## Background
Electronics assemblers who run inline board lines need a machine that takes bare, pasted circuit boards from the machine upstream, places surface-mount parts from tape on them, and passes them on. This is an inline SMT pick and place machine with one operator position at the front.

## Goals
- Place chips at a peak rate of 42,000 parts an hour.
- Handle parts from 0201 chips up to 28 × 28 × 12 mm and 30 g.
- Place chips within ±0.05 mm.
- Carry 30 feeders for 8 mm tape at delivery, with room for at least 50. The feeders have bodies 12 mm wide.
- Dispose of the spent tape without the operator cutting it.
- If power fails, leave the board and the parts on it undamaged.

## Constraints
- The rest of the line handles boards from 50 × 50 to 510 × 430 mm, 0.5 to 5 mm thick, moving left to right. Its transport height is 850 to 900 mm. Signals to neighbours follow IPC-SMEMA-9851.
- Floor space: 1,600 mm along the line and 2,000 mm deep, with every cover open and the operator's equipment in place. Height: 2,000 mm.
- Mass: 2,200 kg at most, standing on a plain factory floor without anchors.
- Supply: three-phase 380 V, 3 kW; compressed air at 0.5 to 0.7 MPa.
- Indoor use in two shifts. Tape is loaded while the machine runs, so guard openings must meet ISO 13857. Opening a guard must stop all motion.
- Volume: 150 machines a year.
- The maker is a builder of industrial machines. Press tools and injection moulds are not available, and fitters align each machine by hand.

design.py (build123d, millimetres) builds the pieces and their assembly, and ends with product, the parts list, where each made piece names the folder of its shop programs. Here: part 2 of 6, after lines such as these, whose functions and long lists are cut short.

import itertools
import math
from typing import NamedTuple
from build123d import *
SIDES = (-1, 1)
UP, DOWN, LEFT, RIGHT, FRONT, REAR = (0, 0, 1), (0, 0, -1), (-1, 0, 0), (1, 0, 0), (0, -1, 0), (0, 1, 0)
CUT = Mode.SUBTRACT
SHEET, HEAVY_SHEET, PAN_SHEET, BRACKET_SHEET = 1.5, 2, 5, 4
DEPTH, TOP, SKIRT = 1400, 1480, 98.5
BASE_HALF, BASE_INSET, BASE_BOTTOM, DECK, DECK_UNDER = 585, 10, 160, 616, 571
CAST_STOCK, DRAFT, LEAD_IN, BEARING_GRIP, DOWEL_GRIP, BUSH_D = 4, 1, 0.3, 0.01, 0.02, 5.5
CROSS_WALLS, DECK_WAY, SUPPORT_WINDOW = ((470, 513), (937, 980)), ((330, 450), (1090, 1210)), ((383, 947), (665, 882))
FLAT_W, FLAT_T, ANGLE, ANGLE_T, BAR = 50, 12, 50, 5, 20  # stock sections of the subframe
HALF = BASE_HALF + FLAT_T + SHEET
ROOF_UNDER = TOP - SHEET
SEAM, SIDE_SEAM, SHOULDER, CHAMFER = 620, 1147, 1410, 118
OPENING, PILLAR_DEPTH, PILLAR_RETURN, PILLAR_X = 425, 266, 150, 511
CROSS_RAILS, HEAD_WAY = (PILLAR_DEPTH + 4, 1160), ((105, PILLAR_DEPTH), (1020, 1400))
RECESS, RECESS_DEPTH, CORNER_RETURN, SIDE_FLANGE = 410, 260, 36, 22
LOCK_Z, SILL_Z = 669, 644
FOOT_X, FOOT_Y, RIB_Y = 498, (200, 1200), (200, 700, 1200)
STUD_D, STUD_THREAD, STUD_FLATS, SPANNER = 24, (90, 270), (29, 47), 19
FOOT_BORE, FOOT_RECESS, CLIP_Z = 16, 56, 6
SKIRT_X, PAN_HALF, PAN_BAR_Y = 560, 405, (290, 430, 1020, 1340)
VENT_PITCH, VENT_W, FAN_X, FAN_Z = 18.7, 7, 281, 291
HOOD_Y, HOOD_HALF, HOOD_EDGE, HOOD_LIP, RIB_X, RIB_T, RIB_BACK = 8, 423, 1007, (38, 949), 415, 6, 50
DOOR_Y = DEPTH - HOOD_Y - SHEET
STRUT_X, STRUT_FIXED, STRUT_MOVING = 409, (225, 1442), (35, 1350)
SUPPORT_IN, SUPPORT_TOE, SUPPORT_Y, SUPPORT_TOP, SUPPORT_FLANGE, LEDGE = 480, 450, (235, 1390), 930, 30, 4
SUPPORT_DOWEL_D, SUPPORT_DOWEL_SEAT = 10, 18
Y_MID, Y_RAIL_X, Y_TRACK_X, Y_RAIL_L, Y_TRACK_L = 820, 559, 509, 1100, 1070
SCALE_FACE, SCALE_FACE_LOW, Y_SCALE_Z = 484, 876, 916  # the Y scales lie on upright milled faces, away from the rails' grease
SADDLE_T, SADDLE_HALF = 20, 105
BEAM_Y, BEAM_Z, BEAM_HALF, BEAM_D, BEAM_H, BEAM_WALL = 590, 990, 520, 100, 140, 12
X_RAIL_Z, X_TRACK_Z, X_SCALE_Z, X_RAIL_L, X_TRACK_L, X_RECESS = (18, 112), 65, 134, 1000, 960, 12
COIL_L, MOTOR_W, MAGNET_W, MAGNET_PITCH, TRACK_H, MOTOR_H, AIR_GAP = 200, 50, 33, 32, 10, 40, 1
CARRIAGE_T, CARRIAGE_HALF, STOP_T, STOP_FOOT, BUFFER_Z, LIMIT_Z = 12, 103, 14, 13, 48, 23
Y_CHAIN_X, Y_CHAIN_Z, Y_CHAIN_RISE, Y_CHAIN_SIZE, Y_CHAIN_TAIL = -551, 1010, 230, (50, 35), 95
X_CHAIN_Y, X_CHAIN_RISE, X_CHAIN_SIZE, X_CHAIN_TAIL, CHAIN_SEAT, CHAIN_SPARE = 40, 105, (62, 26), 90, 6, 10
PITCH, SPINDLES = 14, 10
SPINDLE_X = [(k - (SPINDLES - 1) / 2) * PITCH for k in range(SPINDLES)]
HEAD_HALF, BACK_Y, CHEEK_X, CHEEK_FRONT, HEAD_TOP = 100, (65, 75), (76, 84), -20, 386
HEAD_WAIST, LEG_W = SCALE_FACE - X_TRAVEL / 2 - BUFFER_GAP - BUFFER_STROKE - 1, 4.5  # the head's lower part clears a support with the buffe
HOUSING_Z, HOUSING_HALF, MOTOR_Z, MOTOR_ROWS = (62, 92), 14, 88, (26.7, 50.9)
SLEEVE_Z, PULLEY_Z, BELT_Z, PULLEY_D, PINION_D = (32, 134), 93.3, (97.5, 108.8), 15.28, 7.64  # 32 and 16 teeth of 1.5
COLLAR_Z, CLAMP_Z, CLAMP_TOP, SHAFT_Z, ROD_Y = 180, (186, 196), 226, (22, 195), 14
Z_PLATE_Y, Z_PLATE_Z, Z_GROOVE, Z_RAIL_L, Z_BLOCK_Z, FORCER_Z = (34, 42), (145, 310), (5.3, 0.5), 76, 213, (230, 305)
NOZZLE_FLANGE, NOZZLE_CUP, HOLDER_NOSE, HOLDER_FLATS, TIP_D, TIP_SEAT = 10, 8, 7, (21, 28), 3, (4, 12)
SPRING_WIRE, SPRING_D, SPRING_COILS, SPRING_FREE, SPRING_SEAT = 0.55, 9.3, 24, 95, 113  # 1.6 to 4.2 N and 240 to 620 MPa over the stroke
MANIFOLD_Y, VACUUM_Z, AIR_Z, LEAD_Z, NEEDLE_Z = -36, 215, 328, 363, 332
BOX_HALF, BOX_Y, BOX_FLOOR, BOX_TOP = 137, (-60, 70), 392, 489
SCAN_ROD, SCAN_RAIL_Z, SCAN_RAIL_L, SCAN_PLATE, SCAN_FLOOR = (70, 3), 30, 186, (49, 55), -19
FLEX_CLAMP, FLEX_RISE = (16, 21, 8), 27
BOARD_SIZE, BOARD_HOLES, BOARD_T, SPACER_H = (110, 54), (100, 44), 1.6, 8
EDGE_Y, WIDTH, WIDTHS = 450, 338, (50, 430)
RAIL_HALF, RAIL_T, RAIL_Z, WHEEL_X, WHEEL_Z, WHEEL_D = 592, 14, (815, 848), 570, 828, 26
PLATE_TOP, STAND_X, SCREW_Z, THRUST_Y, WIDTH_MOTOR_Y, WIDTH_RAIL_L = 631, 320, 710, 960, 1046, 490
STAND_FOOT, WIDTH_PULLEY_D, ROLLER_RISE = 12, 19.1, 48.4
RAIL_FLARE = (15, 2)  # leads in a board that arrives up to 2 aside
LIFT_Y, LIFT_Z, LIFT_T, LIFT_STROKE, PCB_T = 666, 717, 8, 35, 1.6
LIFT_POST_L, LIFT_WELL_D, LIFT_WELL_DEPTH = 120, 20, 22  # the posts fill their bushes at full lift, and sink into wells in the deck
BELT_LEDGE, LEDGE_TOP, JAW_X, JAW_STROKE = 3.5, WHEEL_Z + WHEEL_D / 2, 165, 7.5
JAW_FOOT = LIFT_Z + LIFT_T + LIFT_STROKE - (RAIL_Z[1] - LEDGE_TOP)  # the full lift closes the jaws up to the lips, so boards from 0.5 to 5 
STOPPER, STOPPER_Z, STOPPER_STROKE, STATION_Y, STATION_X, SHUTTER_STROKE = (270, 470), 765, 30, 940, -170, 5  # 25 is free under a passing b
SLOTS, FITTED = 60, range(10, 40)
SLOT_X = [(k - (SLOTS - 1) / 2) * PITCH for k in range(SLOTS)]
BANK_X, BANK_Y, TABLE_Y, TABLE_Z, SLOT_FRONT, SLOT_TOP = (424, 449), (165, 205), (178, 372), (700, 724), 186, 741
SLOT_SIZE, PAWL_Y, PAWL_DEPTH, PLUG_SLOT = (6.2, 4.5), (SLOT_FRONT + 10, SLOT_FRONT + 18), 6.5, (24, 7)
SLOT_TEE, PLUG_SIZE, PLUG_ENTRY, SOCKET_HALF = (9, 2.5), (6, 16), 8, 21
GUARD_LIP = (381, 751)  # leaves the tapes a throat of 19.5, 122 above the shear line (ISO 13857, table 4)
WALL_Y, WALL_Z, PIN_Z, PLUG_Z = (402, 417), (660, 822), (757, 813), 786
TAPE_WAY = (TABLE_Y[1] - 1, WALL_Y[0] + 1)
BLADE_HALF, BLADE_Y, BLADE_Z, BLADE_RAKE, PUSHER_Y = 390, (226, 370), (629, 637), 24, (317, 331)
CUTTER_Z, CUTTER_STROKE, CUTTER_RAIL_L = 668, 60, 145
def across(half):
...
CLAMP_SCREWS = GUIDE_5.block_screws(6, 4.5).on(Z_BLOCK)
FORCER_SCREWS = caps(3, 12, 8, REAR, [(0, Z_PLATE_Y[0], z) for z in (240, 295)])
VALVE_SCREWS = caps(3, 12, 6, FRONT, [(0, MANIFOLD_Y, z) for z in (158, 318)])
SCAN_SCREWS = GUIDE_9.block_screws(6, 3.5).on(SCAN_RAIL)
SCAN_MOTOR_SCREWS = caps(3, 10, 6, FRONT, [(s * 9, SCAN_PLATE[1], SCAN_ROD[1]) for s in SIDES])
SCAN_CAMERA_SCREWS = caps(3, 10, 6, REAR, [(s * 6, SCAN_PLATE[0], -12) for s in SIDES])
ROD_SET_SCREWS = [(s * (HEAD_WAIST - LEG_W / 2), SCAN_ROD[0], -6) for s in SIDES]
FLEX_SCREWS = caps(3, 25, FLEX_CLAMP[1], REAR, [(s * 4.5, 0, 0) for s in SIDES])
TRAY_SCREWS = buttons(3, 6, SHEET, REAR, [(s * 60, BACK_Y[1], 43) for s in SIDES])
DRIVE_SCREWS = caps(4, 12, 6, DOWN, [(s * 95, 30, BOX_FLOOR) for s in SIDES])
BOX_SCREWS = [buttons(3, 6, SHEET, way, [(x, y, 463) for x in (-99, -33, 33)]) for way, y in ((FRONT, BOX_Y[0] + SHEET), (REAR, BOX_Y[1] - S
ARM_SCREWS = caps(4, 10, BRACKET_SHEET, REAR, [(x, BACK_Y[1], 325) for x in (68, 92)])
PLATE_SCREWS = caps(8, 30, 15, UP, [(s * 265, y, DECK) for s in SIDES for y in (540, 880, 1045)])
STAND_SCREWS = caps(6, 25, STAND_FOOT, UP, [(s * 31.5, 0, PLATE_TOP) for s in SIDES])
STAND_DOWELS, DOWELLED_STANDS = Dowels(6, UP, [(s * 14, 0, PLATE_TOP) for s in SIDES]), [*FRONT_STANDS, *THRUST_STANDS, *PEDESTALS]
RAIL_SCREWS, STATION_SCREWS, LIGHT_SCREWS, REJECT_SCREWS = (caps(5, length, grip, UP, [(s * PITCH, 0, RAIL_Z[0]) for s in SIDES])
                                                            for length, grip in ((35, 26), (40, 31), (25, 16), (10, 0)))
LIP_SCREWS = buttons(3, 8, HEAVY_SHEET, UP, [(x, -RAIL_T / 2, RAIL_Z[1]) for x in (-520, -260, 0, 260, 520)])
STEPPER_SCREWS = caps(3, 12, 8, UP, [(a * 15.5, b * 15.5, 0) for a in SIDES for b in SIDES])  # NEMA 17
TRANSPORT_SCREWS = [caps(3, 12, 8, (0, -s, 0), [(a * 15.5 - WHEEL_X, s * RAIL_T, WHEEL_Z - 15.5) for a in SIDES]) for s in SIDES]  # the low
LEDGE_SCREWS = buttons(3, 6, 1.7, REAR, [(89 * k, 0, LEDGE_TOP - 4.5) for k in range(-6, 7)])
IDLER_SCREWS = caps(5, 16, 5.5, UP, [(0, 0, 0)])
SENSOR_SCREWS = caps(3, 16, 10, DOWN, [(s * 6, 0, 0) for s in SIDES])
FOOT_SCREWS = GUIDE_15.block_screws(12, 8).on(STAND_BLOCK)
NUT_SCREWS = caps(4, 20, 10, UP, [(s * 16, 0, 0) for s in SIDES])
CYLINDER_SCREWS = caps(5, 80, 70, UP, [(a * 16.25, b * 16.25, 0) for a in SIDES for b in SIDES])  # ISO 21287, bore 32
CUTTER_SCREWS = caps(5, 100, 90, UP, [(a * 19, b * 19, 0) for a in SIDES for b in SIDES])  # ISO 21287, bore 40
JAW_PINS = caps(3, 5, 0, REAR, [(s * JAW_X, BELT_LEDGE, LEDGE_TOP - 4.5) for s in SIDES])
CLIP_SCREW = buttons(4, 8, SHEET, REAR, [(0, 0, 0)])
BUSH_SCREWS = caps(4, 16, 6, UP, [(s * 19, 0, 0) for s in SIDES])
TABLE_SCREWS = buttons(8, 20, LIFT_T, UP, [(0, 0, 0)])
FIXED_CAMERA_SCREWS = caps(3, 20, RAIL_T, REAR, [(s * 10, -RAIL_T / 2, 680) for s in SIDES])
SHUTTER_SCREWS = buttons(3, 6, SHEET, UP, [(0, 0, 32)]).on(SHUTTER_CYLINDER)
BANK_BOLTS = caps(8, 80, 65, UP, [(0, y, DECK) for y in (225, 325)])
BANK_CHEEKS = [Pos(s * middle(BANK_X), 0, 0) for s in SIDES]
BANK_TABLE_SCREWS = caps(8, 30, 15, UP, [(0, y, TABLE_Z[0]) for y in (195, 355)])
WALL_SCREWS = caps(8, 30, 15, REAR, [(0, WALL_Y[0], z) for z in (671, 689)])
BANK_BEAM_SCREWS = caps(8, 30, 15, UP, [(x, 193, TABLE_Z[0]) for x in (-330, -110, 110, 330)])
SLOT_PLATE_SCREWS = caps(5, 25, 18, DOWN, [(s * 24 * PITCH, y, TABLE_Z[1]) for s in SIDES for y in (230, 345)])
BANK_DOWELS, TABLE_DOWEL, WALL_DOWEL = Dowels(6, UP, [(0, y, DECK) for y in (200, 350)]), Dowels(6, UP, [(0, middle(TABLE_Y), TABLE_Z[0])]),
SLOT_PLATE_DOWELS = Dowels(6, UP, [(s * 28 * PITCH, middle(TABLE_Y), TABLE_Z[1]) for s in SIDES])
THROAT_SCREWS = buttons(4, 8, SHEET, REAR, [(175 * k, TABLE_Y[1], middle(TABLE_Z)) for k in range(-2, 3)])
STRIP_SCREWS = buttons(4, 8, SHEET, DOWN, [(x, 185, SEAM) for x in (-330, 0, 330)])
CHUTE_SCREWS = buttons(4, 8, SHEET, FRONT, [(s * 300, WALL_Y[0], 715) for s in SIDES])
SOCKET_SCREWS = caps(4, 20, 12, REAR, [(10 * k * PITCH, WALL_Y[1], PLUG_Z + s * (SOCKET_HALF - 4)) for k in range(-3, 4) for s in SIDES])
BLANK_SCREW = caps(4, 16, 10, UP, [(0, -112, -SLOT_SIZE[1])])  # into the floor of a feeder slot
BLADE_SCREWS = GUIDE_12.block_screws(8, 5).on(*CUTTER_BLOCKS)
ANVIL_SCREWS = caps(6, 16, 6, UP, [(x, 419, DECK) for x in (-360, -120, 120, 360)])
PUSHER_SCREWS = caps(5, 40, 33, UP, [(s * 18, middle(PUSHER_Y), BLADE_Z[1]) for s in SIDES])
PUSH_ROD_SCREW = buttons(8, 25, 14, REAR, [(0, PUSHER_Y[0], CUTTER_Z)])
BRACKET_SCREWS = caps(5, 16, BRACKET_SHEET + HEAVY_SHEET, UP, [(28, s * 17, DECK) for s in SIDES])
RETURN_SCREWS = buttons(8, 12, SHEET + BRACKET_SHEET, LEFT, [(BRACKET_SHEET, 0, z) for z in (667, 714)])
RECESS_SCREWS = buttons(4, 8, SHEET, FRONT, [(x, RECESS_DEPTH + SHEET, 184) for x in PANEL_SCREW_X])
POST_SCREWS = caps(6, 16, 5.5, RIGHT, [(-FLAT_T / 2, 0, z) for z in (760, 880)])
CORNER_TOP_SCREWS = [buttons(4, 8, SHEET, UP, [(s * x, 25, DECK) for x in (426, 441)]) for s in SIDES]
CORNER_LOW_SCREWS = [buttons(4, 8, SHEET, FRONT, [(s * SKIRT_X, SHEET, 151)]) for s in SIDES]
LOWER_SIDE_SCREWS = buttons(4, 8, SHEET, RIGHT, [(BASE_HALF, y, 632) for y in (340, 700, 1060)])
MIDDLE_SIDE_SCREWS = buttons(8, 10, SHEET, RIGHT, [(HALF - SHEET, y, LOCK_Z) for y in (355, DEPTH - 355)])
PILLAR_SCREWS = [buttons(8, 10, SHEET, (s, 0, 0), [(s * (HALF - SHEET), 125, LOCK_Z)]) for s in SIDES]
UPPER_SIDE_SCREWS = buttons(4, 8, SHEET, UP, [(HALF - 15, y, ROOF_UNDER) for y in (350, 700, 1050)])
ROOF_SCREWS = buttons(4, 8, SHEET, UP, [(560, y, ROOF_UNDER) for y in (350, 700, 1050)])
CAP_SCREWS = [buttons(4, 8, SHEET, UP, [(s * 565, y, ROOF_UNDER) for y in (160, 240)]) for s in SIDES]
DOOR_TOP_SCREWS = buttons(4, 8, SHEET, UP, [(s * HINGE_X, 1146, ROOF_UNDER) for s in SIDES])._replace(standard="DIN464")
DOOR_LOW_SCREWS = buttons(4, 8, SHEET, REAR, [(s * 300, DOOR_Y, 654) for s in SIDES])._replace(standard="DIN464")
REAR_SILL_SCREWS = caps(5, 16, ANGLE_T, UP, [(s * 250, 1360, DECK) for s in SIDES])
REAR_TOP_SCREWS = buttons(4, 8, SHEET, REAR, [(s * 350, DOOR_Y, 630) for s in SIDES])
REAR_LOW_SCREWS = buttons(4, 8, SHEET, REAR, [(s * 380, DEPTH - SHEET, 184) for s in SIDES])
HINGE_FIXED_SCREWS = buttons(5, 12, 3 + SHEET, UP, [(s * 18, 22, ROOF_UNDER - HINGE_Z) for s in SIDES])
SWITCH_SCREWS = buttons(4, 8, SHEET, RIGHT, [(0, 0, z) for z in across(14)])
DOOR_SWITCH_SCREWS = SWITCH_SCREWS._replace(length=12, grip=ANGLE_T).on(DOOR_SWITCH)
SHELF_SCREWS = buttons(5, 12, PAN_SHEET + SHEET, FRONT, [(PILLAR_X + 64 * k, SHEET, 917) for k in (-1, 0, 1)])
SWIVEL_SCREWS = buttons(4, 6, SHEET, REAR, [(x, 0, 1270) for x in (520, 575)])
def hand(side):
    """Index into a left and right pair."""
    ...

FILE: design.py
# ---------------------------------------------------------------- base and feet
def base_casting():
    """The base as poured, with stock on the deck and under the walls"""
    high, low, far = DECK + CAST_STOCK, BASE_BOTTOM - CAST_STOCK, DEPTH - BASE_INSET
    inner, outer, tip = FOOT_X - 29, FOOT_X + 29, BASE_HALF - 9.5
    ribs = [c for y in RIB_Y for c in ((outer, y - 22, 12), (tip, y - 22, 10), (tip, y + 22, 10), (outer, y + 22, 12))]
    with BuildPart() as p:
        prism("Z", mirrored([(415, 215, 15), (415, BASE_INSET, 8), (BASE_HALF, BASE_INSET, 8), (BASE_HALF, far, 8),
                             (415, far, 8), (415, far - 35, 10), (385, far - 35, 10), (385, far, 8)]), (high, DECK_UNDER), taper=DRAFT)
        prism("Z", mirrored([(inner, CROSS_WALLS[0][0], 20), (inner, 30, 10), (outer, 30, 10), *ribs, (outer, 1370, 10), (inner, 1370, 10), (inner, CROSS_WALLS[1][1], 20)]),
              (DECK_UNDER, low), taper=DRAFT)
        prism("Z", oblong(across(inner + 7), (CROSS_WALLS[0][1], CROSS_WALLS[1][0]), 27), (low, DECK_UNDER), CUT, DRAFT)
        roots = [face for face in p.faces().filter_by(Plane.XY) if abs(face.center().Z - DECK_UNDER) < 0.01]
        fillet([edge for face in roots for wire in face.inner_wires() or [face.outer_wire()] for edge in wire.edges()], 8)
        prism("Y", mirrored([(60, low - 1), (50, 280, 25)]), (440, 1010), CUT)  # hose way through both cross walls
        prism("Z", oblong(across(386), TAPE_WAY, 10), (DECK_UNDER, high), CUT, DRAFT)  # tape way
        for s in SIDES:
            prism("Z", oblong(sorted(s * x for x in DECK_WAY[0]), DECK_WAY[1], 20), (DECK_UNDER, high), CUT, DRAFT)  # cable ways
    return p.part


def make_base():
    with BuildPart() as p:
        add(base_casting())
        block(across(HALF), (0, DEPTH), (BASE_BOTTOM, DECK), Mode.INTERSECT)
        for screws in (*SUPPORT_BOLTS, PLATE_SCREWS, BANK_BOLTS.on(*BANK_CHEEKS), ANVIL_SCREWS, GUIDE_12.rail_screws(CUTTER_RAIL_L).on(*CUTTER_RAILS),
                       BRACKET_SCREWS.on(*PILLAR_BRACKETS), *[s.on(*BOTH) for s in CORNER_TOP_SCREWS], REAR_SILL_SCREWS, ear_screws(70).on(VALVE_ISLAND),
                       SKIRT_SCREWS.on(*BOTH), PAN_BAR_SCREWS.on(*PAN_BARS), EARTH_SCREW.on(EARTH_BOLT)):
            screws.tap()
        BANK_DOWELS.on(*BANK_CHEEKS).tight()
        seats(SUPPORT_DOWELS[0] + SUPPORT_DOWELS[1], DOWN, SUPPORT_DOWEL_D - DOWEL_GRIP, SUPPORT_DOWEL_SEAT, False)
        bores(LIFT_WELLS, DOWN, LIFT_WELL_D, LIFT_WELL_DEPTH)
        studs = [foot.position + (0, 0, BASE_BOTTOM) for foot in FEET]
        bores(studs, UP, STUD_D, 116)  # M24
        bores(studs, UP, STUD_D - 3, 125)
    return p.part


def support_casting(side):
    """A Y support as poured: a wall with the conveyor's window, three pockets and a bolting flange"""
    outer, inner, low = side * BASE_HALF, side * SUPPORT_IN, DECK - CAST_STOCK - 1
    with BuildPart() as p:
        prism("X", oblong(SUPPORT_Y, (low, SUPPORT_TOP + LEDGE + CAST_STOCK)), (outer, inner), taper=DRAFT)
        prism("X", oblong((SUPPORT_Y[0] + 15, SUPPORT_Y[1] - 15), (low, DECK + SUPPORT_FLANGE + CAST_STOCK + 1)), (outer, side * SUPPORT_TOE), taper=DRAFT)
        fillet([edge for edge in p.edges() if abs(edge.center().X - inner) < 0.01 and DECK + SUPPORT_FLANGE < edge.center().Z < SUPPORT_WINDOW[1][0]], CAST_STOCK)
        prism("X", oblong(*SUPPORT_WINDOW, 25), (inner, outer), CUT, DRAFT)
        for span in ((265, 355), (975, 1155), (1183, 1360)):
            prism("X", oblong(span, (665, 890), 20), (inner, inner + side * 70), CUT, 2 * DRAFT)
        fillet([edge for face in p.faces().filter_by(Plane.YZ) if abs(face.center().X - inner - side * 70) < 0.01 for edge in face.edges()], 10)
    return p.part


def y_support(side):
    k, shoulder = hand(side), Y_RAIL_X + GUIDE_25.width / 2
    front_dowel, rear_dowel = SUPPORT_DOWELS[k]
    with BuildPart() as p:
        add(support_casting(side))
        block(across(HALF), (0, DEPTH), (DECK, SUPPORT_TOP + LEDGE), Mode.INTERSECT)
        block(across(shoulder), (0, DEPTH), (SUPPORT_TOP, TOP), CUT)  # seat of rail and magnet track
        block(across(SUPPORT_IN), (0, DEPTH), (DECK + SUPPORT_FLANGE, TOP), CUT)
        block(across(SCALE_FACE), (0, DEPTH), (SCALE_FACE_LOW, TOP), CUT)
        block(across(HALF), (DEPTH - CORNER_RETURN - 2, DEPTH), (DECK, DECK + 2), CUT)  # room for the corner cover's flange
        SUPPORT_BOLTS[k].clear()
        seats([front_dowel], UP, SUPPORT_DOWEL_D + DOWEL_GRIP, SUPPORT_DOWEL_SEAT, False)
        dowel_slot(rear_dowel, SUPPORT_DOWEL_D, 90)
        for screws in (GUIDE_25.rail_screws(Y_RAIL_L).on(Y_RAILS[k]), Y_TRACK_SCREWS.on(Y_TRACKS[k]), STOP_SCREWS.on(*END_STOPS[2 * k:2 * k + 2]),
                       POST_SCREWS.on(*POSTS[2 * k:2 * k + 2]), LOWER_SIDE_SCREWS.on(BOTH[1 - k]), CABLE_CLAMP_SCREWS.on(*CABLE_CLAMPS[2 * k:2 * k + 2])):
            screws.tap()
    return p.part


def make_left_support():
    return y_support(-1)


def make_right_support():
    return y_support(1)


def make_foot_disc():
    with BuildPart() as p:
        turned([(FOOT_RECESS, 3), (135, 3), (135, 12), (131, 14), (80, 14), (80, 21), (76, 23), (52, 23), (52, 27), (48, 29), (FOOT_BORE + 1, 29), (FOOT_BORE, 28.5),
                (FOOT_BORE, CLIP_Z + 2), (FOOT_RECESS, CLIP_Z + 2)])
    return p.part


def make_foot_pad():
    with BuildPart() as p:
        tube(FOOT_RECESS, 130, (0, 3))
    return p.part


def make_foot_stud():
    """Its greased shoulder turns on the disc, which stays put on the floor; a clip keeps the disc on when the machine is lifted."""
    low, top, spigot = STUD_FLATS[0], STUD_THREAD[1], FOOT_BORE - 0.4
    groove = [(spigot, CLIP_Z), (12, CLIP_Z), (12, CLIP_Z + 1.35), (spigot, CLIP_Z + 1.35)]  # DIN 6799, size 12
    with BuildPart() as p:
        turned([(0, 3), (spigot - 1, 3), (spigot, 3.5), *groove, (spigot, low), (STUD_D, low), (STUD_D, top - 2), (STUD_D - 4, top), (0, top)])  # M24; screws out for lines up to 920
        for s in SIDES:
            block((s * SPANNER / 2, s * STUD_D), across(STUD_D), STUD_FLATS, CUT)  # spanner flats
    return p.part


def make_skirt_bar():
    with BuildPart() as p:
        block((SKIRT_X - BAR / 2, SKIRT_X + BAR / 2), (SHEET, DEPTH - SHEET), (SKIRT + SHEET, BASE_BOTTOM))
        SKIRT_SCREWS.clear(25)
        CORNER_LOW_SCREWS[1].tap()
        CORNER_LOW_SCREWS[0].on(TURNED).tap()
    return p.part


def make_pan_bar():
    with BuildPart() as p:
        block(across(FOOT_X + 17), across(BAR / 2), (-BAR, 0))
        PAN_BAR_SCREWS.clear()
        FRONT_PAN_SCREWS.within(PAN_BARS[0]).tap()
    return p.part


def pan(face, back, fans):
    """A floor pan with an upright wall that carries two fans"""
    fold("X", [(face, 385), (face, BASE_BOTTOM), (back, BASE_BOTTOM)], math.copysign(PAN_SHEET, back - face), across(PAN_HALF))
    with Locations(*fans):
        Cylinder(57, 4 * PAN_SHEET, mode=CUT)
    FAN_SCREWS.on(*fans).tap(PAN_SHEET)


def make_pump_pan():
    with BuildPart() as p:
        pan(RECESS_DEPTH + SHEET, 460, FRONT_FANS)
        FRONT_PAN_SCREWS.clear()
        for screws in (RECESS_SCREWS, PUMP_SCREWS.on(PUMP)):
            screws.tap(PAN_SHEET)
    return p.part


def air_window(half_width, half_height):
    x, y, z = AIR_UNIT.position
    prism("Y", oblong((x - half_width, x + half_width), (z - half_height, z + half_height), 4), (y - PAN_SHEET, DEPTH), CUT)


def make_control_pan():
    with BuildPart() as p:
        pan(DEPTH - SHEET, 1000, REAR_FANS)
        REAR_PAN_SCREWS.clear()
        for screws in (REAR_LOW_SCREWS, DIN_SCREWS.on(DIN_RAIL), BOARD_SCREWS.on(BASE_BOARD), AIR_SCREWS.on(AIR_UNIT), LINE_SCREWS.on(*LINE_SOCKETS),
                       *[ear_screws(size[1]).on(*places) for size, places in CASES.values()]):
            screws.tap(PAN_SHEET)
        bores([INLET.position], FRONT, 20.3, PAN_SHEET)  # for M20 x 1.5
        bores([place.position for place in LINE_SOCKETS], FRONT, 27, PAN_SHEET)
        air_window(16, 14)  # the air unit's hoses and leads come in here
    return p.part


# ---------------------------------------------------------------- gantry
def make_end_stop():
    """Its buffer meets the saddle or the carriage; the limit sensor below it sees the coil."""
    with BuildPart() as p:
        block((0, STOP_T), across(MOTOR_W / 2), (0, BUFFER_Z + 16))
        block((-16, 0), across(MOTOR_W / 2), (0, STOP_FOOT))
        STOP_SCREWS.clear()
        bores([(0, 0, BUFFER_Z)], RIGHT, 6, STOP_T)  # M6
        bores([(0, 0, LIMIT_Z)], RIGHT, 8, STOP_T)  # M8 x 1
    return p.part


def make_saddle():
    outer, inner, tongue, half = GUIDE_25.block_w / 2, SCALE_FACE - Y_RAIL_X, -122, BEAM_D / 2
    with BuildPart() as p:
        prism("Z", [(outer, -SADDLE_HALF, 4), (outer, SADDLE_HALF, 4), (inner, SADDLE_HALF, 4), (inner, half, 10), (tongue, half, 6),
                    (tongue, -half, 6), (inner, -half, 10), (inner, -SADDLE_HALF, 4)], (0, SADDLE_T))
        SADDLE_SCREWS.clear(2)
        BEAM_SCREWS.clear(9)
        COIL_SCREWS.on(SADDLE_COIL).clear(14)
        Y_READER_SCREWS.on(SADDLE_READER).tap()
        seats([dowel.position for dowel in BEAM_DOWELS], DOWN, 6 - DOWEL_GRIP, SADDLE_T)
    return p.part


def beam_section(stock=0):
    """Outline and two cells of the extrusion, with stock on the seats."""
    low, high, ledge = X_TRACK_Z - 29, X_TRACK_Z + 29, X_RAIL_Z[1] + GUIDE_15.width / 2
    outline = [(-stock, -stock), (BEAM_D, -stock), (BEAM_D, BEAM_H), (-LEDGE - stock, BEAM_H), (-LEDGE - stock, ledge - stock), (-stock, ledge - stock),
               (-stock, high - stock), (X_RECESS - stock, high - stock), (X_RECESS - stock, low + stock), (-stock, low + stock)]
    room = (X_RECESS + BEAM_WALL, BEAM_D - BEAM_WALL)
    return outline, [oblong(room, (BEAM_WALL, X_TRACK_Z - 4), 4), oblong(room, (X_TRACK_Z + 4, BEAM_H - BEAM_WALL), 4)]


def make_beam():
    outline, cells = beam_section()
    with BuildPart() as p:
        prism("X", outline, across(BEAM_HALF))
        for cell in cells:
            prism("X", cell, across(BEAM_HALF), CUT)
        GUIDE_15.rail_screws(X_RAIL_L).on(*X_RAILS).tap()
        for screws in (X_TRACK_SCREWS.on(X_TRACK), STOP_SCREWS.on(*END_STOPS[4:]).within(BEAM), BEAM_SCREWS.on(*SADDLES).within(BEAM),
                       X_TROUGH_SCREWS, ANCHOR_SCREWS.on(X_ANCHOR).within(BEAM), MAST_SCREWS, ear_screws(JUNCTION_SIZE[1]).on(JUNCTION), EARTH_SCREW.on(BEAM_BOLT)):
            screws.tap(BEAM_WALL)
        CABLE_CLAMP_SCREWS.on(*BEAM_CLAMPS).tap(BEAM_WALL + 2)
        seats([(BEAM.inverse() * saddle * dowel).position for saddle in SADDLES for dowel in BEAM_DOWELS], UP, 6.02, BEAM_WALL)
    return p.part


def make_carriage():
    head = CARRIAGE.inverse() * HEAD
    with BuildPart() as p:
        prism("Z", mirrored([(CARRIAGE_HALF - 12, -67), (CARRIAGE_HALF, -55), (CARRIAGE_HALF, 77, 5)]), (0, CARRIAGE_T))  # the cut corners pass over the saddles
        CARRIAGE_SCREWS.clear(4.5)
        COIL_SCREWS.clear(6)
        READER_SCREWS.on(CARRIAGE_READER).clear(4)
        HEAD_SCREWS.on(head).tap(CARRIAGE_T)
        seats([(head * Pos(at)).position for at in HEAD_DOWELS], DOWN, 6 - DOWEL_GRIP, CARRIAGE_T)
    return p.part


def make_beam_trough():
    near, far = (X_CHAIN_Y + end for end in across(X_CHAIN_SIZE[0] / 2 + 5))
    with BuildPart() as p:
        fold("X", [(near, BEAM_H + 16), (near, BEAM_H), (far, BEAM_H), (far, BEAM_H + 16)], SHEET, (-400, X_ANCHOR.position.X + 28))
        X_TROUGH_SCREWS.clear()
        ANCHOR_SCREWS.on(X_ANCHOR).within(BEAM).clear()
    return p.part


def make_side_trough():
    floor, inner = Y_CHAIN_Z - CHAIN_SEAT, -BEAM_HALF - 2
    with BuildPart() as p:
        fold("Y", [(-BASE_HALF, floor + 29), (-BASE_HALF, floor), (inner, floor), (inner, floor + 29)], SHEET, (200, 1330))
        Y_TROUGH_SCREWS.clear()
        ANCHOR_SCREWS.on(Y_ANCHOR).clear()
    return p.part


def make_chain_mast():
    top = Y_CHAIN.position.Z - BRACKET_SHEET
    with BuildPart() as p:
        fold("Y", [(Y_CHAIN_X - 23, top), (2 - BEAM_HALF, top), (2 - BEAM_HALF, BEAM_H), (-468, BEAM_H)], BRACKET_SHEET, (60, BEAM_D))
        MAST_SCREWS.clear()
        CHAIN_SCREWS.on(Y_CHAIN).clear()
    return p.part


def make_chain_arm():
    end = X_CHAIN.position
    with BuildPart() as p:
        fold("X", [(BACK_Y[1], 315), (BACK_Y[1], end.Z), (end.Y + 20, end.Z)], -BRACKET_SHEET, (60, HEAD_HALF))
        ARM_SCREWS.clear()
        CHAIN_SCREWS.on(X_CHAIN).clear()
    return p.part


# ---------------------------------------------------------------- head
def make_head_plate():
    leg, t = HEAD_WAIST - LEG_W, BACK_Y[1] - BACK_Y[0]
    with BuildPart() as p:
        prism("Y", mirrored([(leg, 18, 4.5), (leg, -6), (HEAD_WAIST, -6), (HEAD_WAIST, 110, 10), (HEAD_HALF, 122), (HEAD_HALF, HEAD_TOP - 1)]), BACK_Y)
        prism("Y", oblong(across(50), (275, 360), 12), BACK_Y, CUT)  # cable way
        HEAD_SCREWS.clear()
        CHEEK_SCREWS.on(*CHEEKS).clear(5)
        for screws in (GUIDE_9.rail_screws(SCAN_RAIL_L).on(SCAN_RAIL), ARM_SCREWS, FLEX_SCREWS.on(FLEX_FIXED), TRAY_SCREWS, EARTH_SCREW.on(HEAD_BOLT)):
            screws.tap(t)
        seats(HEAD_DOWELS, FRONT, 6.02, t)
        CHEEK_DOWELS.on(*CHEEKS).free(t)
        bores(LEAD_WAYS[2], FRONT, BUSH_D, t)
        bores([(-HEAD_HALF, *SCAN_ROD)], RIGHT, 6.02, 2 * HEAD_HALF)
        bores(ROD_SET_SCREWS, UP, 2, 8)  # M2
    return p.part


def make_head_cheek():
    with BuildPart() as p:
        prism("X", oblong((CHEEK_FRONT, BACK_Y[0]), (HOUSING_Z[0], HEAD_TOP)), across(CHEEK_T / 2))
        for y, z in (((0, 48), (110, 160)), ((0, 28), (185, 260)), ((0, 48), (285, 362))):
            prism("X", oblong(y, z, 9), across(CHEEK_T / 2), CUT)
        for screws in (HOUSING_SCREWS[1], Z_PLATE_SCREWS[1]):
            screws.within(CHEEKS[1]).clear()
        for screws in (CHEEK_SCREWS, MANIFOLD_SCREWS, FLOOR_SCREWS, MARK_SCREWS):
            screws.tap()
        for dowels in (HOUSING_DOWELS[1], Z_PLATE_DOWELS[1]):
            dowels.on(CHEEKS[1].inverse()).free(CHEEK_T)
        CHEEK_DOWELS.tight()
    return p.part


def make_spindle_housing():
    low, high = HOUSING_Z
    with BuildPart() as p:
        prism("X", [(-HOUSING_HALF, low), (HOUSING_HALF, low), (HOUSING_HALF, MOTOR_Z), (64, MOTOR_Z), (64, high), (-HOUSING_HALF, high)], across(CHEEK_X[0]))
        seats([(x, 0, high) for x in SPINDLE_X], DOWN, 12 - BEARING_GRIP, high - low)
        seats([motor.position for motor in R_MOTORS], UP, 16, high - MOTOR_Z)  # wider than the pilot: a motor slides to tension its belt
        R_MOTOR_SCREWS.on(*R_MOTORS).clear()
        bores(LEAD_WAYS[0], DOWN, BUSH_D, high - MOTOR_Z)
        for screws in (*HOUSING_SCREWS, GUARD_SCREWS):
            screws.tap()
        for dowels in HOUSING_DOWELS:
            dowels.tight()
    return p.part


def make_spindle_sleeve():
    low, high = SLEEVE_Z
    journal, seat = 7.98, 8.02  # bearings and spline nuts slide in place and are bonded, so that they keep their own clearance
    with BuildPart() as p:
        turned([(8.6, low), (12, low), (12, 59), (9, 59), (9, 61.2), (journal, 61.2), (journal, high - 0.3), (7.6, high),
                (6.6, high), (6.6, SPRING_SEAT), (4.6, SPRING_SEAT), (4.6, 57), (seat, 57), (seat, low + 0.3)])
    return p.part


def make_spring_collar():
    """Its stem guides the spring's upper end, and dips into the sleeve, which guides the lower"""
    tip = SPRING_SEAT - SLEEVE_Z[1]
    with BuildPart() as p:
        turned([(4.6, tip), (5.7, tip), (6.3, tip + 0.7), (6.3, 0), (10, 0), (10, 4), (5.4, 4), (5.4, 5), (4.03, 5), (4.03, tip + 0.3)])
    return p.part


def make_return_spring():
    with BuildPart() as p:
        tube(SPRING_D - 2 * SPRING_WIRE, SPRING_D, (0, COLLAR_Z - SPRING_SEAT))
    return p.part


def make_nozzle_holder():
    with BuildPart() as p:
        turned([(5.8, 9.5), (HOLDER_NOSE, 9.5), (HOLDER_NOSE, 12.5), (8.5, 13.25), (8.5, 27.5), (7.5, 28),  # the shutter closes round the nose
                (4, 28), (4, 19), (5, 19), (5, 9.9)])  # M4 on the spline shaft
        for s in SIDES:
            block((s * HOLDER_NOSE / 2, s * HOLDER_NOSE), across(HOLDER_NOSE), HOLDER_FLATS, CUT)  # spanner flats
    return p.part


def nozzle(mouth, d, span):
    """Flange and sealed shank, over a nose of diameter d that is bored along a span."""
    low, floor = span
    with BuildPart() as p:
        turned([(mouth, low), (d, low), (d, 8), (NOZZLE_FLANGE, 8), (NOZZLE_FLANGE, 9.5), (4.95, 9.5), (4.95, 13), (3.3, 13), (3.3, 14.3), (4.95, 14.3),
                (4.95, 16.6), (4.2, 17), (1.5, 17), (1.5, floor), (mouth, floor)])
    return p.part


def make_nozzle():
    return nozzle(TIP_D + 0.05, 4.5, TIP_SEAT)


def make_large_nozzle():
    return nozzle(6.8, NOZZLE_CUP, (0, 6))  # 2.9 N at -80 kPa: parts up to 30 g

def make_spindle_clamp():
    low, high = CLAMP_Z
    back = Z_BLOCK.position.Y - GUIDE_5.top
    with BuildPart() as p:
        prism("X", [(-6.5, low), (back, low), (back, CLAMP_TOP), (back - 4.5, CLAMP_TOP), (back - 4.5, high, 3.5), (-6.5, high)], across(6.5))
        seats([(0, 0, low)], UP, 9 - BEARING_GRIP, high - low)
        bores([(0, ROD_Y, low)], UP, 3, high - low)  # M3, motor rod
        CLAMP_SCREWS.clear()
        JOINT_SCREW.tap(4)
    return p.part


def make_z_plate():
    (width, depth), groove = Z_GROOVE, (Z_PLATE_Z[0] - 1, CLAMP_TOP)
    with BuildPart() as p:
        block(across(CHEEK_X[0]), Z_PLATE_Y, Z_PLATE_Z)
        slots("Y", [(x, middle(groove)) for x in Z_GROOVE_X], groove[1] - groove[0] + width, width, (Z_PLATE_Y[0], Z_PLATE_Y[0] + depth), 90)  # they line up the rails
        GUIDE_5.rail_screws(Z_RAIL_L).on(Z_RAIL).on(*AXES).tap(8)
        FORCER_SCREWS.on(*AXES).clear()
        for screws, dowels in zip(Z_PLATE_SCREWS, Z_PLATE_DOWELS):
            screws.tap()
            dowels.tight()
    return p.part


def make_top_stop():
    with BuildPart() as p:
        block(across(70), (22, Z_PLATE_Y[0]), (CLAMP_TOP, FORCER_Z[0]))
    return p.part


def make_manifold():
    half = CHEEK_X[1] + 1
    with BuildPart() as p:
        prism("X", [(MANIFOLD_Y, 152), (CHEEK_FRONT, 152), (CHEEK_FRONT, 373), (-26, 373), (-26, 352), (MANIFOLD_Y, 352)], across(half))
        bores([(-half, GALLERY_Y, z) for z in (VACUUM_Z, AIR_Z)], RIGHT, 9, 2 * half)  # galleries
        for s in SIDES:
            bores([(s * half, GALLERY_Y, z) for z in (VACUUM_Z, AIR_Z)], (-s, 0, 0), 10, 10)  # M10 x 1
        bores([(x, MANIFOLD_Y, z) for x in SPINDLE_X for z in (VACUUM_Z, AIR_Z - 2)], REAR, 1.8, 7)  # valve ports
        caps(5, 5, 0, FRONT, NEEDLES).tap()
        bores(LEAD_WAYS[1], REAR, BUSH_D, 6)
        MANIFOLD_SCREWS.on(*CHEEKS).clear()
        VALVE_SCREWS.on(*AXES).tap()
    return p.part


def make_nozzle_guard():
    span = (-HOUSING_HALF - SHEET, -HOUSING_HALF)
    with BuildPart() as p:
        prism("Y", oblong(across(75), (26, 76), 3), span)
        prism("Y", oblong(across(68), (34, 60), 3), span, CUT)
        GUARD_SCREWS.clear()
    return p.part


def make_box_floor():
    span = (HEAD_TOP, BOX_FLOOR)
    with BuildPart() as p:
        prism("Z", oblong(across(BOX_HALF - 2), (BOX_Y[0] + 2, BOX_Y[1] - 2), 3), span)
        for x, y in ((across(70), (20, 61)), *[((s * 18, s * 70), (-8, 10)) for s in SIDES]):
            prism("Z", oblong(x, y, 5.5), span, CUT)  # lead ways
        FLOOR_SCREWS.on(*CHEEKS).clear(4.2)
        DRIVE_SCREWS.clear()
        BOARD_SCREWS.on(*HEAD_BOARDS).tap(6)
        bores(GRIPS, UP, 6, 6)
    return p.part


def make_head_box():
    near, far = BOX_Y
    inset = 2 * SHEET + 0.5
    with BuildPart() as p:
        fold("X", [(near, BOX_FLOOR - 2), (near, BOX_TOP), (far, BOX_TOP), (far, BOX_FLOOR - 2)], -SHEET, across(BOX_HALF - inset))
        fold("Y", mirrored([(BOX_HALF, BOX_FLOOR - 2), (BOX_HALF, BOX_TOP)]), SHEET, (near + inset, far - inset))
        for y in ((near, near + SHEET), (far - SHEET, far)):
            block(across(BOX_HALF), y, (BOX_FLOOR - 2, BOX_TOP - inset - 1))  # the long walls close the corners
            slots("Y", [((k - 6.5) * 19, z) for k in range(14) for z in (411, 440)], 21, 7, y, 90)
        for screws in BOX_SCREWS:
            screws.clear()
    return p.part


def make_head_grip():
    with BuildPart() as p:
        turned([(0, -78), (14, -78), (16, -77), (16, -25), (12, 0), (0, 0)])
        caps(6, 11, 0, UP, [(0, 0, 0)]).tap()
    return p.part


def make_scan_carriage():
    """It passes under parts up to 12 x 12 x 6.5. For larger ones it stays parked, and spindles 3 to 10 carry them over the fixed camera."""
    with BuildPart() as p:
        prism("Z", mirrored([(8, -8), (8, 14, 8.5), (14, 20), (14, SCAN_PLATE[1])]), (SCAN_FLOOR - 3, SCAN_FLOOR))
        block(across(14), SCAN_PLATE, (SCAN_FLOOR, 42))
        SCAN_SCREWS.clear(2.5)
        SCAN_MOTOR_SCREWS.clear()
        SCAN_CAMERA_SCREWS.clear()
        bores([(0, SCAN_PLATE[0], -12)], REAR, 3.4, 6)  # the camera's lead
    return p.part


def make_scan_tray():
    """The scanner's flat cables roll in it, behind the head plate"""
    low, high, back = SCAN_ROD[1] - 5, SCAN_ROD[1] + FLEX_RISE + 5, BACK_Y[1] + 30
    with BuildPart() as p:
        fold("X", [(BACK_Y[1], high + 13), (BACK_Y[1], high), (back, high), (back, low), (back - 21, low)], SHEET, across(HEAD_WAIST - 1))
        bores([(FLEX_FIXED.position.X, back - 15, high)], UP, 13, SHEET)
        TRAY_SCREWS.clear()
    return p.part


def make_valve_board():
    with BuildPart() as p:
        block(across(BOARD_SIZE[0] / 2), across(BOARD_SIZE[1] / 2), (0, BOARD_T))
        with GridLocations(*BOARD_HOLES, 2, 2):
            Hole(1.6)
    return p.part


# ---------------------------------------------------------------- conveyor and stations
def make_conveyor_plate():
    with BuildPart() as p:
        prism("Z", oblong(across(360), (EDGE_Y - RAIL_T, 1065), 6), (DECK, PLATE_TOP))
        PLATE_SCREWS.clear()
        STAND_DOWELS.on(*DOWELLED_STANDS).tight(PLATE_TOP - DECK)
        for screws in (GUIDE_15.rail_screws(WIDTH_RAIL_L).on(*WIDTH_RAILS), CYLINDER_SCREWS.on(LIFT_CYLINDER), BUSH_SCREWS.on(*LIFT_POSTS).on(LIFT_BED),
                       STAND_SCREWS.on(*DOWELLED_STANDS, MOTOR_STAND)):
            screws.tap(PLATE_TOP - DECK)
        bores([(*STOPPER, DECK)], UP, 8, PLATE_TOP - DECK)
        bores(LIFT_WELLS, UP, LIFT_WELL_D, PLATE_TOP - DECK)
    return p.part


def stand(top, dowelled=True):
    """An upright on a foot that is screwed down from above."""
    instep = PLATE_TOP + STAND_FOOT
    prism("Y", mirrored([(39, PLATE_TOP), (39, instep), (21, instep, 4.5), (21, top)]), across(RAIL_T / 2))
    STAND_SCREWS.clear()
    if dowelled:
        STAND_DOWELS.free()


def screw_bore(d):
    seats([(0, -RAIL_T / 2, SCREW_Z)], REAR, d, RAIL_T)


def make_front_stand():
    with BuildPart() as p:
        stand(RAIL_Z[0])
        RAIL_SCREWS.tap()
        screw_bore(16 - BEARING_GRIP)
    return p.part


def make_thrust_stand():
    with BuildPart() as p:
        stand(SCREW_Z + 24)
        screw_bore(16 - BEARING_GRIP)
    return p.part


def make_motor_stand():
    with BuildPart() as p:
        stand(SCREW_Z + 24, dowelled=False)  # the coupling lines it up
        screw_bore(22.1)
        STEPPER_SCREWS.on(WIDTH_MOTOR).within(MOTOR_STAND).clear(6)
    return p.part


def make_pedestal():
    with BuildPart() as p:
        stand(RAIL_Z[0])
        STATION_SCREWS.tap()
        FIXED_CAMERA_SCREWS.clear()
        slots("Y", [(0, ROLLER.position.Z)], 22, 5.6, across(RAIL_T / 2), 90)  # the roller slides here to tension the width belt
    return p.part


def make_rear_stand():
    sole, half = PLATE_TOP + GUIDE_15.top, RAIL_T / 2
    with BuildPart() as p:
        prism("X", [(-half, sole), (60, sole), (60, sole + 8), (half, sole + 8, 8.5), (half, RAIL_Z[0]), (-half, RAIL_Z[0])], across(23))
        screw_bore(24.05)
        FOOT_SCREWS.clear()
        NUT_SCREWS.on(STAND_NUT).tap(RAIL_T)
        RAIL_SCREWS.tap()
    return p.part


def conveyor_rail():
    """The board's edge runs along y = 0."""
    low, high = RAIL_Z
    prism("Y", [(-RAIL_HALF, low - 8), (-545, low - 8), (-537, low, 12), (RAIL_HALF, low), (RAIL_HALF, high), (-RAIL_HALF, high)], (-RAIL_T, 0))
    for s in SIDES:
        prism("Z", [(s * (RAIL_HALF - RAIL_FLARE[0]), 0), (s * RAIL_HALF, 0), (s * RAIL_HALF, -RAIL_FLARE[1])], (LEDGE_TOP, high), CUT)
    LEDGE_SCREWS.tap()
    JAW_PINS.hole(3.4, -BELT_LEDGE, 2.5)  # room for their tips
    seats([(-WHEEL_X, -RAIL_T, WHEEL_Z)], REAR, 22.1, RAIL_T)
    TRANSPORT_SCREWS[0].clear(6)
    IDLER_SCREWS.on(IDLE_WHEELS[0]).within(FRONT_RAIL).tap(RAIL_T)
    RAIL_SCREWS.on(*FRONT_STANDS).within(FRONT_RAIL).clear(7)
    LIP_SCREWS.tap()


def make_front_rail():
    with BuildPart() as p:
        conveyor_rail()
        SENSOR_SCREWS.on(*BOARD_SENSORS).tap()
    return p.part


def make_rear_rail():
    with BuildPart() as p:
        conveyor_rail()
        mirror(about=Plane.XZ, mode=Mode.REPLACE)
        CLIP_SCREW.on(CABLE_CLIP).tap()
    return p.part


def make_belt_ledge():
    with BuildPart() as p:
        block(across(WHEEL_X - 22), (0, BELT_LEDGE), (WHEEL_Z + 4, LEDGE_TOP))
        LEDGE_SCREWS.clear(BELT_LEDGE - LEDGE_SCREWS.grip)
        JAW_PINS.tap(BELT_LEDGE)
    return p.part


def make_rail_lip():
    with BuildPart() as p:
        prism("Z", mirrored([(RAIL_HALF, -RAIL_T), (RAIL_HALF, 0), (RAIL_HALF - 15, 5)]), (RAIL_Z[1], RAIL_Z[1] + HEAVY_SHEET))  # the 5 mm free edge of IPC-2221, over the jaw
        LIP_SCREWS.clear()
        RAIL_SCREWS.on(*FRONT_STANDS).within(FRONT_RAIL).clear(12)  # the rail's own screws pass here
    return p.part


def make_edge_jaw():
    """Hangs beside the belt; the lift table pushes its legs, and it pinches the board's edge under the lip"""
    span, slot = (BELT_LEDGE + 0.15, BELT_LEDGE + 0.15 + SHEET), JAW_STROKE + 4
    legs = [corner for x in (80, 244) for corner in ((x - 10, 818, 6), (x - 10, JAW_FOOT, 2), (x + 10, JAW_FOOT, 2), (x + 10, 818, 6))]  # the outer one stands under the shortest board
    with BuildPart() as p:
        prism("Y", mirrored([*legs, (STOPPER[0] - 4, 818, 2), (STOPPER[0] - 4, LEDGE_TOP, 2)]), span)
        slots("Y", [(pin.position.X, pin.position.Z - JAW_STROKE / 2) for pin in JAW_PINS.spots], slot, 4.5, span, 90)
    return p.part


def make_drive_pulley():
    with BuildPart() as p:
        turned([(5.02, 0.5), (WHEEL_D, 0.5), (WHEEL_D, BELT_LEDGE + 0.3), (27.5, BELT_LEDGE + 0.3), (27.5, 6.5), (15, 6.5), (15, 14), (14, 14.5), (5.02, 14.5)])
        bores([(0, 0, 10.5)], RIGHT, 3, 8)  # M3 set screw on the shaft's flat
    return p.part


def make_idler_pulley():
    with BuildPart() as p:
        turned([(16.6, 0.5), (WHEEL_D, 0.5), (WHEEL_D, BELT_LEDGE + 0.3), (27.5, BELT_LEDGE + 0.3), (27.5, 6.5), (16 - BEARING_GRIP, 6.5), (16 - BEARING_GRIP, 0.8)])
    return p.part


def make_lift_table():
    with BuildPart() as p:
        prism("Z", oblong(across(255), across(213), 10), (0, LIFT_T))
        TABLE_SCREWS.on(LIFT_ROD, *LIFT_POSTS).clear()
    return p.part


def make_lift_post():
    with BuildPart() as p:
        turned([(0, -LIFT_POST_L), (14, -LIFT_POST_L), (15.96, 1 - LIFT_POST_L), (15.96, 0), (0, 0)])
        TABLE_SCREWS.tap()
    return p.part


def make_support_pin():
    high = LEDGE_TOP - JAW_FOOT  # level with the jaws
    with BuildPart() as p:
        turned([(0, 3), (10.1, 3), (10.1, 0), (16, 0), (16, 50), (10, 56), (10, high - 12), (3, high), (0, high)])
    return p.part


def make_stopper_post():
    high = STOPPER_Z - PLATE_TOP
    with BuildPart() as p:
        turned([(0, -12), (6.4, -12), (8, -11.2), (8, -2.5), (6.2, -2.5), (6.2, 0), (20, 0), (20, high), (0, high)])  # M8 stud
        caps(6, 8, 0, UP, [(0, 0, high)]).tap()
    return p.part


def make_nozzle_station():
    with BuildPart() as p:
        block(across(STATION_HALF), across(22), (0, STATION_H))
        bores([(x, y, STATION_H) for x, y in POCKETS], DOWN, NOZZLE_FLANGE + 0.3, 1.8)
        bores([(x, y, STATION_H) for x, y in POCKETS], DOWN, NOZZLE_CUP + 0.3, STATION_H)
        STATION_SCREWS.on(Pos(0, 0, -RAIL_Z[0])).clear(7)
        caps(3, 5, 0, UP, SHUTTER_PINS).tap()
        caps(6, 8, 0, RIGHT, [SHUTTER_CYLINDER.position]).tap()
    return p.part


def make_shutter():
    end = STATION_HALF + 32
    span = (STATION_H, STATION_H + 2)
    with BuildPart() as p:
        fold("Y", [(-STATION_HALF - 5, STATION_H + 0.1), (end, STATION_H + 0.1), (end, STATION_H - 18)], SHEET, across(22))
        bores([(x - SHUTTER_STROKE, y, STATION_H) for x, y in POCKETS], UP, NOZZLE_FLANGE + 0.8, 2)  # keyholes
        slots("Z", [(0, y) for y in POCKET_ROWS], 2 * SPINDLE_X[-1] + 9, HOLDER_NOSE + 0.8, span)
        slots("Z", [(x - SHUTTER_STROKE / 2, y) for x, y, _ in SHUTTER_PINS], SHUTTER_STROKE + 4.3, 4.3, span)
        SHUTTER_SCREWS.clear()
    return p.part


def make_reject_box():
    """Two magnets hold it on screw heads in the pedestal; it lifts off to be emptied."""
    with BuildPart() as p:
        prism("Z", oblong(across(50), across(25), 10), (0, 28))
        prism("Z", oblong(across(47), across(22), 7), (10, 28), CUT)
        bores([(s * PITCH, 0, 0) for s in SIDES], UP, 9.1, 8)
    return p.part


# ---------------------------------------------------------------- feeder bank and tape cutter
def make_bank_cheek():
    lip, top = GUARD_LIP  # the horn shuts the end of the tape way
    with BuildPart() as p:
        prism("X", [(TABLE_Y[0], DECK), (WALL_Y[0], DECK), (WALL_Y[0], top), (lip, top), (lip, TABLE_Z[0], 8.5), (TABLE_Y[0], TABLE_Z[0])], across((BANK_X[1] - BANK_X[0]) / 2))
        BANK_BOLTS.clear(19)
        BANK_TABLE_SCREWS.tap()
        WALL_SCREWS.tap()
        BANK_DOWELS.free()
        TABLE_DOWEL.tight()
        WALL_DOWEL.tight()
    return p.part


def make_bank_beam():
    with BuildPart() as p:
        block(across(395), BANK_Y, (SEAM, TABLE_Z[0]))
        for screws in (BANK_BEAM_SCREWS, STRIP_SCREWS, CUTTER_SCREWS.on(CUTTER_CYLINDER)):
            screws.tap()
        caps(5, 8, 0, FRONT, [(s * 124, BANK_Y[0], SEAM + 6) for s in SIDES]).tap()  # for a reel holder
    return p.part


def make_feeder_table():
    with BuildPart() as p:
        block(across(BANK_X[1]), TABLE_Y, TABLE_Z)
        BANK_TABLE_SCREWS.on(*BANK_CHEEKS).clear(9)
        BANK_BEAM_SCREWS.clear(9)
        SLOT_PLATE_SCREWS.clear(6)
        THROAT_SCREWS.tap()
        TABLE_DOWEL.on(*BANK_CHEEKS).free()
        SLOT_PLATE_DOWELS.tight()
    return p.part


def make_throat_guard():
    """Keeps fingers from the blades where a feeder is taken out"""
    with BuildPart() as p:
        fold("X", [(TABLE_Y[1], TABLE_Z[0] + 4), (TABLE_Y[1], SLOT_TOP - 8), GUARD_LIP], -SHEET, across(BANK_X[0] - 0.5))
        THROAT_SCREWS.clear()
    return p.part


def make_slot_plate():
    d, way, (left_dowel, right_dowel) = SLOT_PLATE_DOWELS
    with BuildPart() as p:
        block(across(BANK_X[0]), (SLOT_FRONT, TABLE_Y[1]), (TABLE_Z[1], SLOT_TOP))
        with Locations((0, middle(TABLE_Y), SLOT_TOP)), GridLocations(PITCH, 0, SLOTS, 1):
            Box(SLOT_SIZE[0], 220, 2 * SLOT_SIZE[1], mode=CUT)
            with Locations((0, 0, SLOT_TEE[1] / 2 - SLOT_SIZE[1])):
                Box(SLOT_TEE[0], 220, SLOT_TEE[1], mode=CUT)  # the undercut holds down a feeder that is not yet home
        block(across(BANK_X[0]), PAWL_Y, (SLOT_TOP - PAWL_DEPTH, SLOT_TOP), CUT)  # the feeders' pawls catch here
        SLOT_PLATE_SCREWS.tap()
        BLANK_SCREW.on(*FEEDERS, *BLANKS).tap()  # any slot can take a blank
        Dowels(d, way, [left_dowel]).free()
        dowel_slot(right_dowel, d)
    return p.part


def make_locating_wall():
    with BuildPart() as p:
        block(across(BANK_X[1]), WALL_Y, WALL_Z)
        seats([(x, WALL_Y[0], z) for x in SLOT_X for z in PIN_Z], REAR, 7, 15)
        WALL_DOWEL.on(*BANK_CHEEKS).free(15)
        slots("Y", [(x, PLUG_Z) for x in SLOT_X], *PLUG_SLOT, WALL_Y, 90)
        WALL_SCREWS.on(*BANK_CHEEKS).clear()
        for screws in (CHUTE_SCREWS, SOCKET_SCREWS):
            screws.tap(15)
    return p.part


def make_blank_feeder():
    """Shuts an empty slot from the tape throat to the hood; it has a feeder's origin and the height of its handle."""
    with BuildPart() as p:
        prism("X", [(-364, 0), (-32, 0), (-32, 11), (-1, 11), (-1, 22), (-340, 22, 10), (-340, 181), (-364, 181)], across(6))
        for y in ((-200, -122), (-102, -40)):
            block(across(3), y, (0.2 - SLOT_SIZE[1], 1))  # keys in the slot, before and behind the screw
        BLANK_SCREW.clear(16.5)
    return p.part


def make_tape_chute():
    """Two slanted wings lead the outer tapes in to the blades"""
    slope, length, foot = 24, 92, (380, 646)
    top = (foot[0] + length * math.sin(math.radians(slope)), foot[1] + length * math.cos(math.radians(slope)))
    with BuildPart() as wing:
        fold("Z", [(-20, 0), (0, 0), (0, -27)], -SHEET, (0, length))
    with BuildPart() as p:
        with Locations(Location((foot[0], WALL_Y[0], foot[1]), (0, slope, 0))):
            add(wing.part)
        mirror(about=Plane.YZ)
        rise = 20 * math.sin(math.radians(slope))
        prism("Y", mirrored([(foot[0] - 8, foot[1] + rise), (top[0] - 8, top[1])]), (WALL_Y[0] - SHEET, WALL_Y[0]))
        CHUTE_SCREWS.clear()
    return p.part


BLADE_BEVEL = 55
BLADE_EDGE = Location((0, BLADE_Y[1] - BLADE_RAKE / 2, BLADE_Z[0]), (0, 0, math.degrees(math.atan2(BLADE_RAKE, 2 * BLADE_HALF))))


def make_moving_blade(bevel=True):
    """The raked edge shears one or two tapes at a time: about 250 N of the cylinder's 630."""
    (back, edge), (low, high) = BLADE_Y, BLADE_Z
    with BuildPart() as wedge:
        prism("X", [(0, 0), (5, 0), (5, 10), (-10 / math.tan(math.radians(BLADE_BEVEL)), 10)], across(BLADE_HALF + 5))
    with BuildPart() as p:
        prism("Z", [(-BLADE_HALF, back), (BLADE_HALF, back), (BLADE_HALF, edge), (-BLADE_HALF, edge - BLADE_RAKE)], BLADE_Z)
        if bevel:
            with Locations(BLADE_EDGE):
                add(wedge.part, mode=CUT)
        BLADE_SCREWS.clear(3)
        PUSHER_SCREWS.tap(high - low)
    return p.part


def make_fixed_blade():
    with BuildPart() as p:
        block(across(BLADE_HALF), (WALL_Y[0], WALL_Y[0] + 32), (DECK, BLADE_Z[0] - 0.1))
        ANVIL_SCREWS.clear(7)
    return p.part


def make_blade_pusher():
    with BuildPart() as p:
        block(across(26), PUSHER_Y, (BLADE_Z[1], CUTTER_Z + 14))
        PUSHER_SCREWS.clear(12)
        PUSH_ROD_SCREW.clear()
    return p.part


# ---------------------------------------------------------------- cover subframe, MIG welded
ROOF_RAIL_X = HALF - SHEET - 2


def angle_bar(axis, corner, ways, span):
    (u, v), (a, b) = corner, ways
    prism(axis, [(u, v), (u + a * ANGLE, v), (u + a * ANGLE, v + b * ANGLE_T), (u + a * ANGLE_T, v + b * ANGLE_T), (u + a * ANGLE_T, v + b * ANGLE), (u, v + b * ANGLE)], span)


def make_sill():
    with BuildPart() as p:
        block((BASE_HALF, BASE_HALF + FLAT_T), (90, DEPTH - 90), (SILL_Z, SILL_Z + FLAT_W))
        for screws in (MIDDLE_SIDE_SCREWS, PILLAR_SCREWS[1], PILLAR_SCREWS[0].on(TURNED)):
            screws.tap(FLAT_T)
    return p.part


def make_post():
    with BuildPart() as p:
        block(across(FLAT_T / 2), across(FLAT_W / 2), (SILL_Z + FLAT_W, ROOF_UNDER - ANGLE))
        POST_SCREWS.clear(6.5)
        Y_TROUGH_SCREWS.within(POSTS[0]).tap(FLAT_T)
    return p.part


def make_roof_rail():
    with BuildPart() as p:
        angle_bar("Y", (ROOF_RAIL_X, ROOF_UNDER), (-1, -1), (135, DEPTH - 135))
        for screws in (UPPER_SIDE_SCREWS, ROOF_SCREWS, CAP_SCREWS[1], CAP_SCREWS[0].on(TURNED)):
            screws.tap(ANGLE_T)
    return p.part


def make_hinge_rail():
    with BuildPart() as p:
        angle_bar("X", (CROSS_RAILS[0], ROOF_UNDER), (1, -1), across(ROOF_RAIL_X - ANGLE))
        HINGE_FIXED_SCREWS.on(*HINGES).tap(ANGLE_T)
    return p.part


def make_door_rail():
    with BuildPart() as p:
        angle_bar("X", (CROSS_RAILS[1], ROOF_UNDER), (-1, -1), across(ROOF_RAIL_X - ANGLE))
        DOOR_TOP_SCREWS.tap(ANGLE_T)
        DOOR_SWITCH_SCREWS.clear()
    return p.part


def make_strut_lug():
    y, z = STRUT_FIXED
    with BuildPart() as p:
        prism("X", [(y - 12, z - 12, 8), (CROSS_RAILS[0], z - 8), (CROSS_RAILS[0], z + 24), (y - 12, z + 12, 8)], across(RIB_T / 2))
        bores([(-RIB_T / 2, y, z)], RIGHT, 6, RIB_T)
    return p.part


def make_rear_sill():
    with BuildPart() as p:
        angle_bar("X", (DOOR_Y, DECK), (-1, 1), across(PAN_HALF))
        REAR_SILL_SCREWS.clear()
        for screws in (DOOR_LOW_SCREWS, REAR_TOP_SCREWS):
            screws.tap(ANGLE_T)
    return p.part


def make_pillar_bracket():
    with BuildPart() as p:
        fold("Y", [(0, 730), (0, DECK + HEAVY_SHEET), (42, DECK + HEAVY_SHEET)], BRACKET_SHEET, across(28))
        BRACKET_SCREWS.clear()
        RETURN_SCREWS.clear()
    return p.part


# ---------------------------------------------------------------- covers
SLOPE = (ROOF_UNDER - SHOULDER) / CHAMFER


def pillar(side, inner=PILLAR_RETURN, stop_button=False):
    skip = [(0, 2), (0, 3), (0, 4)] if stop_button else []
    with BuildPart() as p:
        fold("Z", [(side * OPENING, inner), (side * OPENING, 0), (side * HALF, 0), (side * HALF, PILLAR_DEPTH - 1)], side * SHEET, (SEAM, TOP))
        prism("X", [(-1, SHOULDER), (4, SHOULDER), (4, SHOULDER + 4 * SLOPE), (CHAMFER, ROOF_UNDER, 3), (300, ROOF_UNDER), (300, TOP + 1), (-1, TOP + 1)], across(HALF), CUT)
        slots("Y", [(side * PILLAR_X + 51 * k, 1197 - VENT_PITCH * row) for k in (-1, 0, 1) for row in range(6) if (k, row) not in skip], 38, VENT_W, (0, SHEET))
        PILLAR_SCREWS[hand(side)].clear()
        if stop_button:
            bores([(side * PILLAR_X, 0, STOP_BUTTON.position.Z)], REAR, 22.3, SHEET)
    return p.part


def front_pillar_holes(side, *ports):
    prism("X", oblong(*HEAD_WAY, 10), (side * OPENING, side * (OPENING + SHEET)), CUT)  # the head's valves pass here at the outer feeders
    RETURN_SCREWS.on(PILLAR_BRACKETS[hand(side)]).clear()
    SWITCH_SCREWS.on(HOOD_SWITCHES[hand(side)]).clear()
    bores([HOOD_SWITCHES[hand(side)].position], (side, 0, 0), 9, SHEET)
    for port in ports:
        size, spots = PORTS[port]
        with Locations(*[on_front(*at) for at in spots]):
            Box(size[0] + 0.2, size[1] + 0.2, 4 * SHEET, mode=CUT)


def make_left_pillar():
    with BuildPart() as p:
        add(pillar(-1))
        front_pillar_holes(-1, "Network port", "Service port")
    return p.part

def make_control_pillar():
    with BuildPart() as p:
        add(pillar(1, stop_button=True))
        front_pillar_holes(1, "USB port")
        bores([place.position for place in (ISOLATOR, *BUTTONS)], REAR, 22.3, SHEET)  # IEC 60947-5-1, 22 mm
        bores([MONITOR_LEAD.position], REAR, 16, SHEET)  # monitor lead
        SHELF_SCREWS.clear()
        SWIVEL_SCREWS.clear()
    return p.part
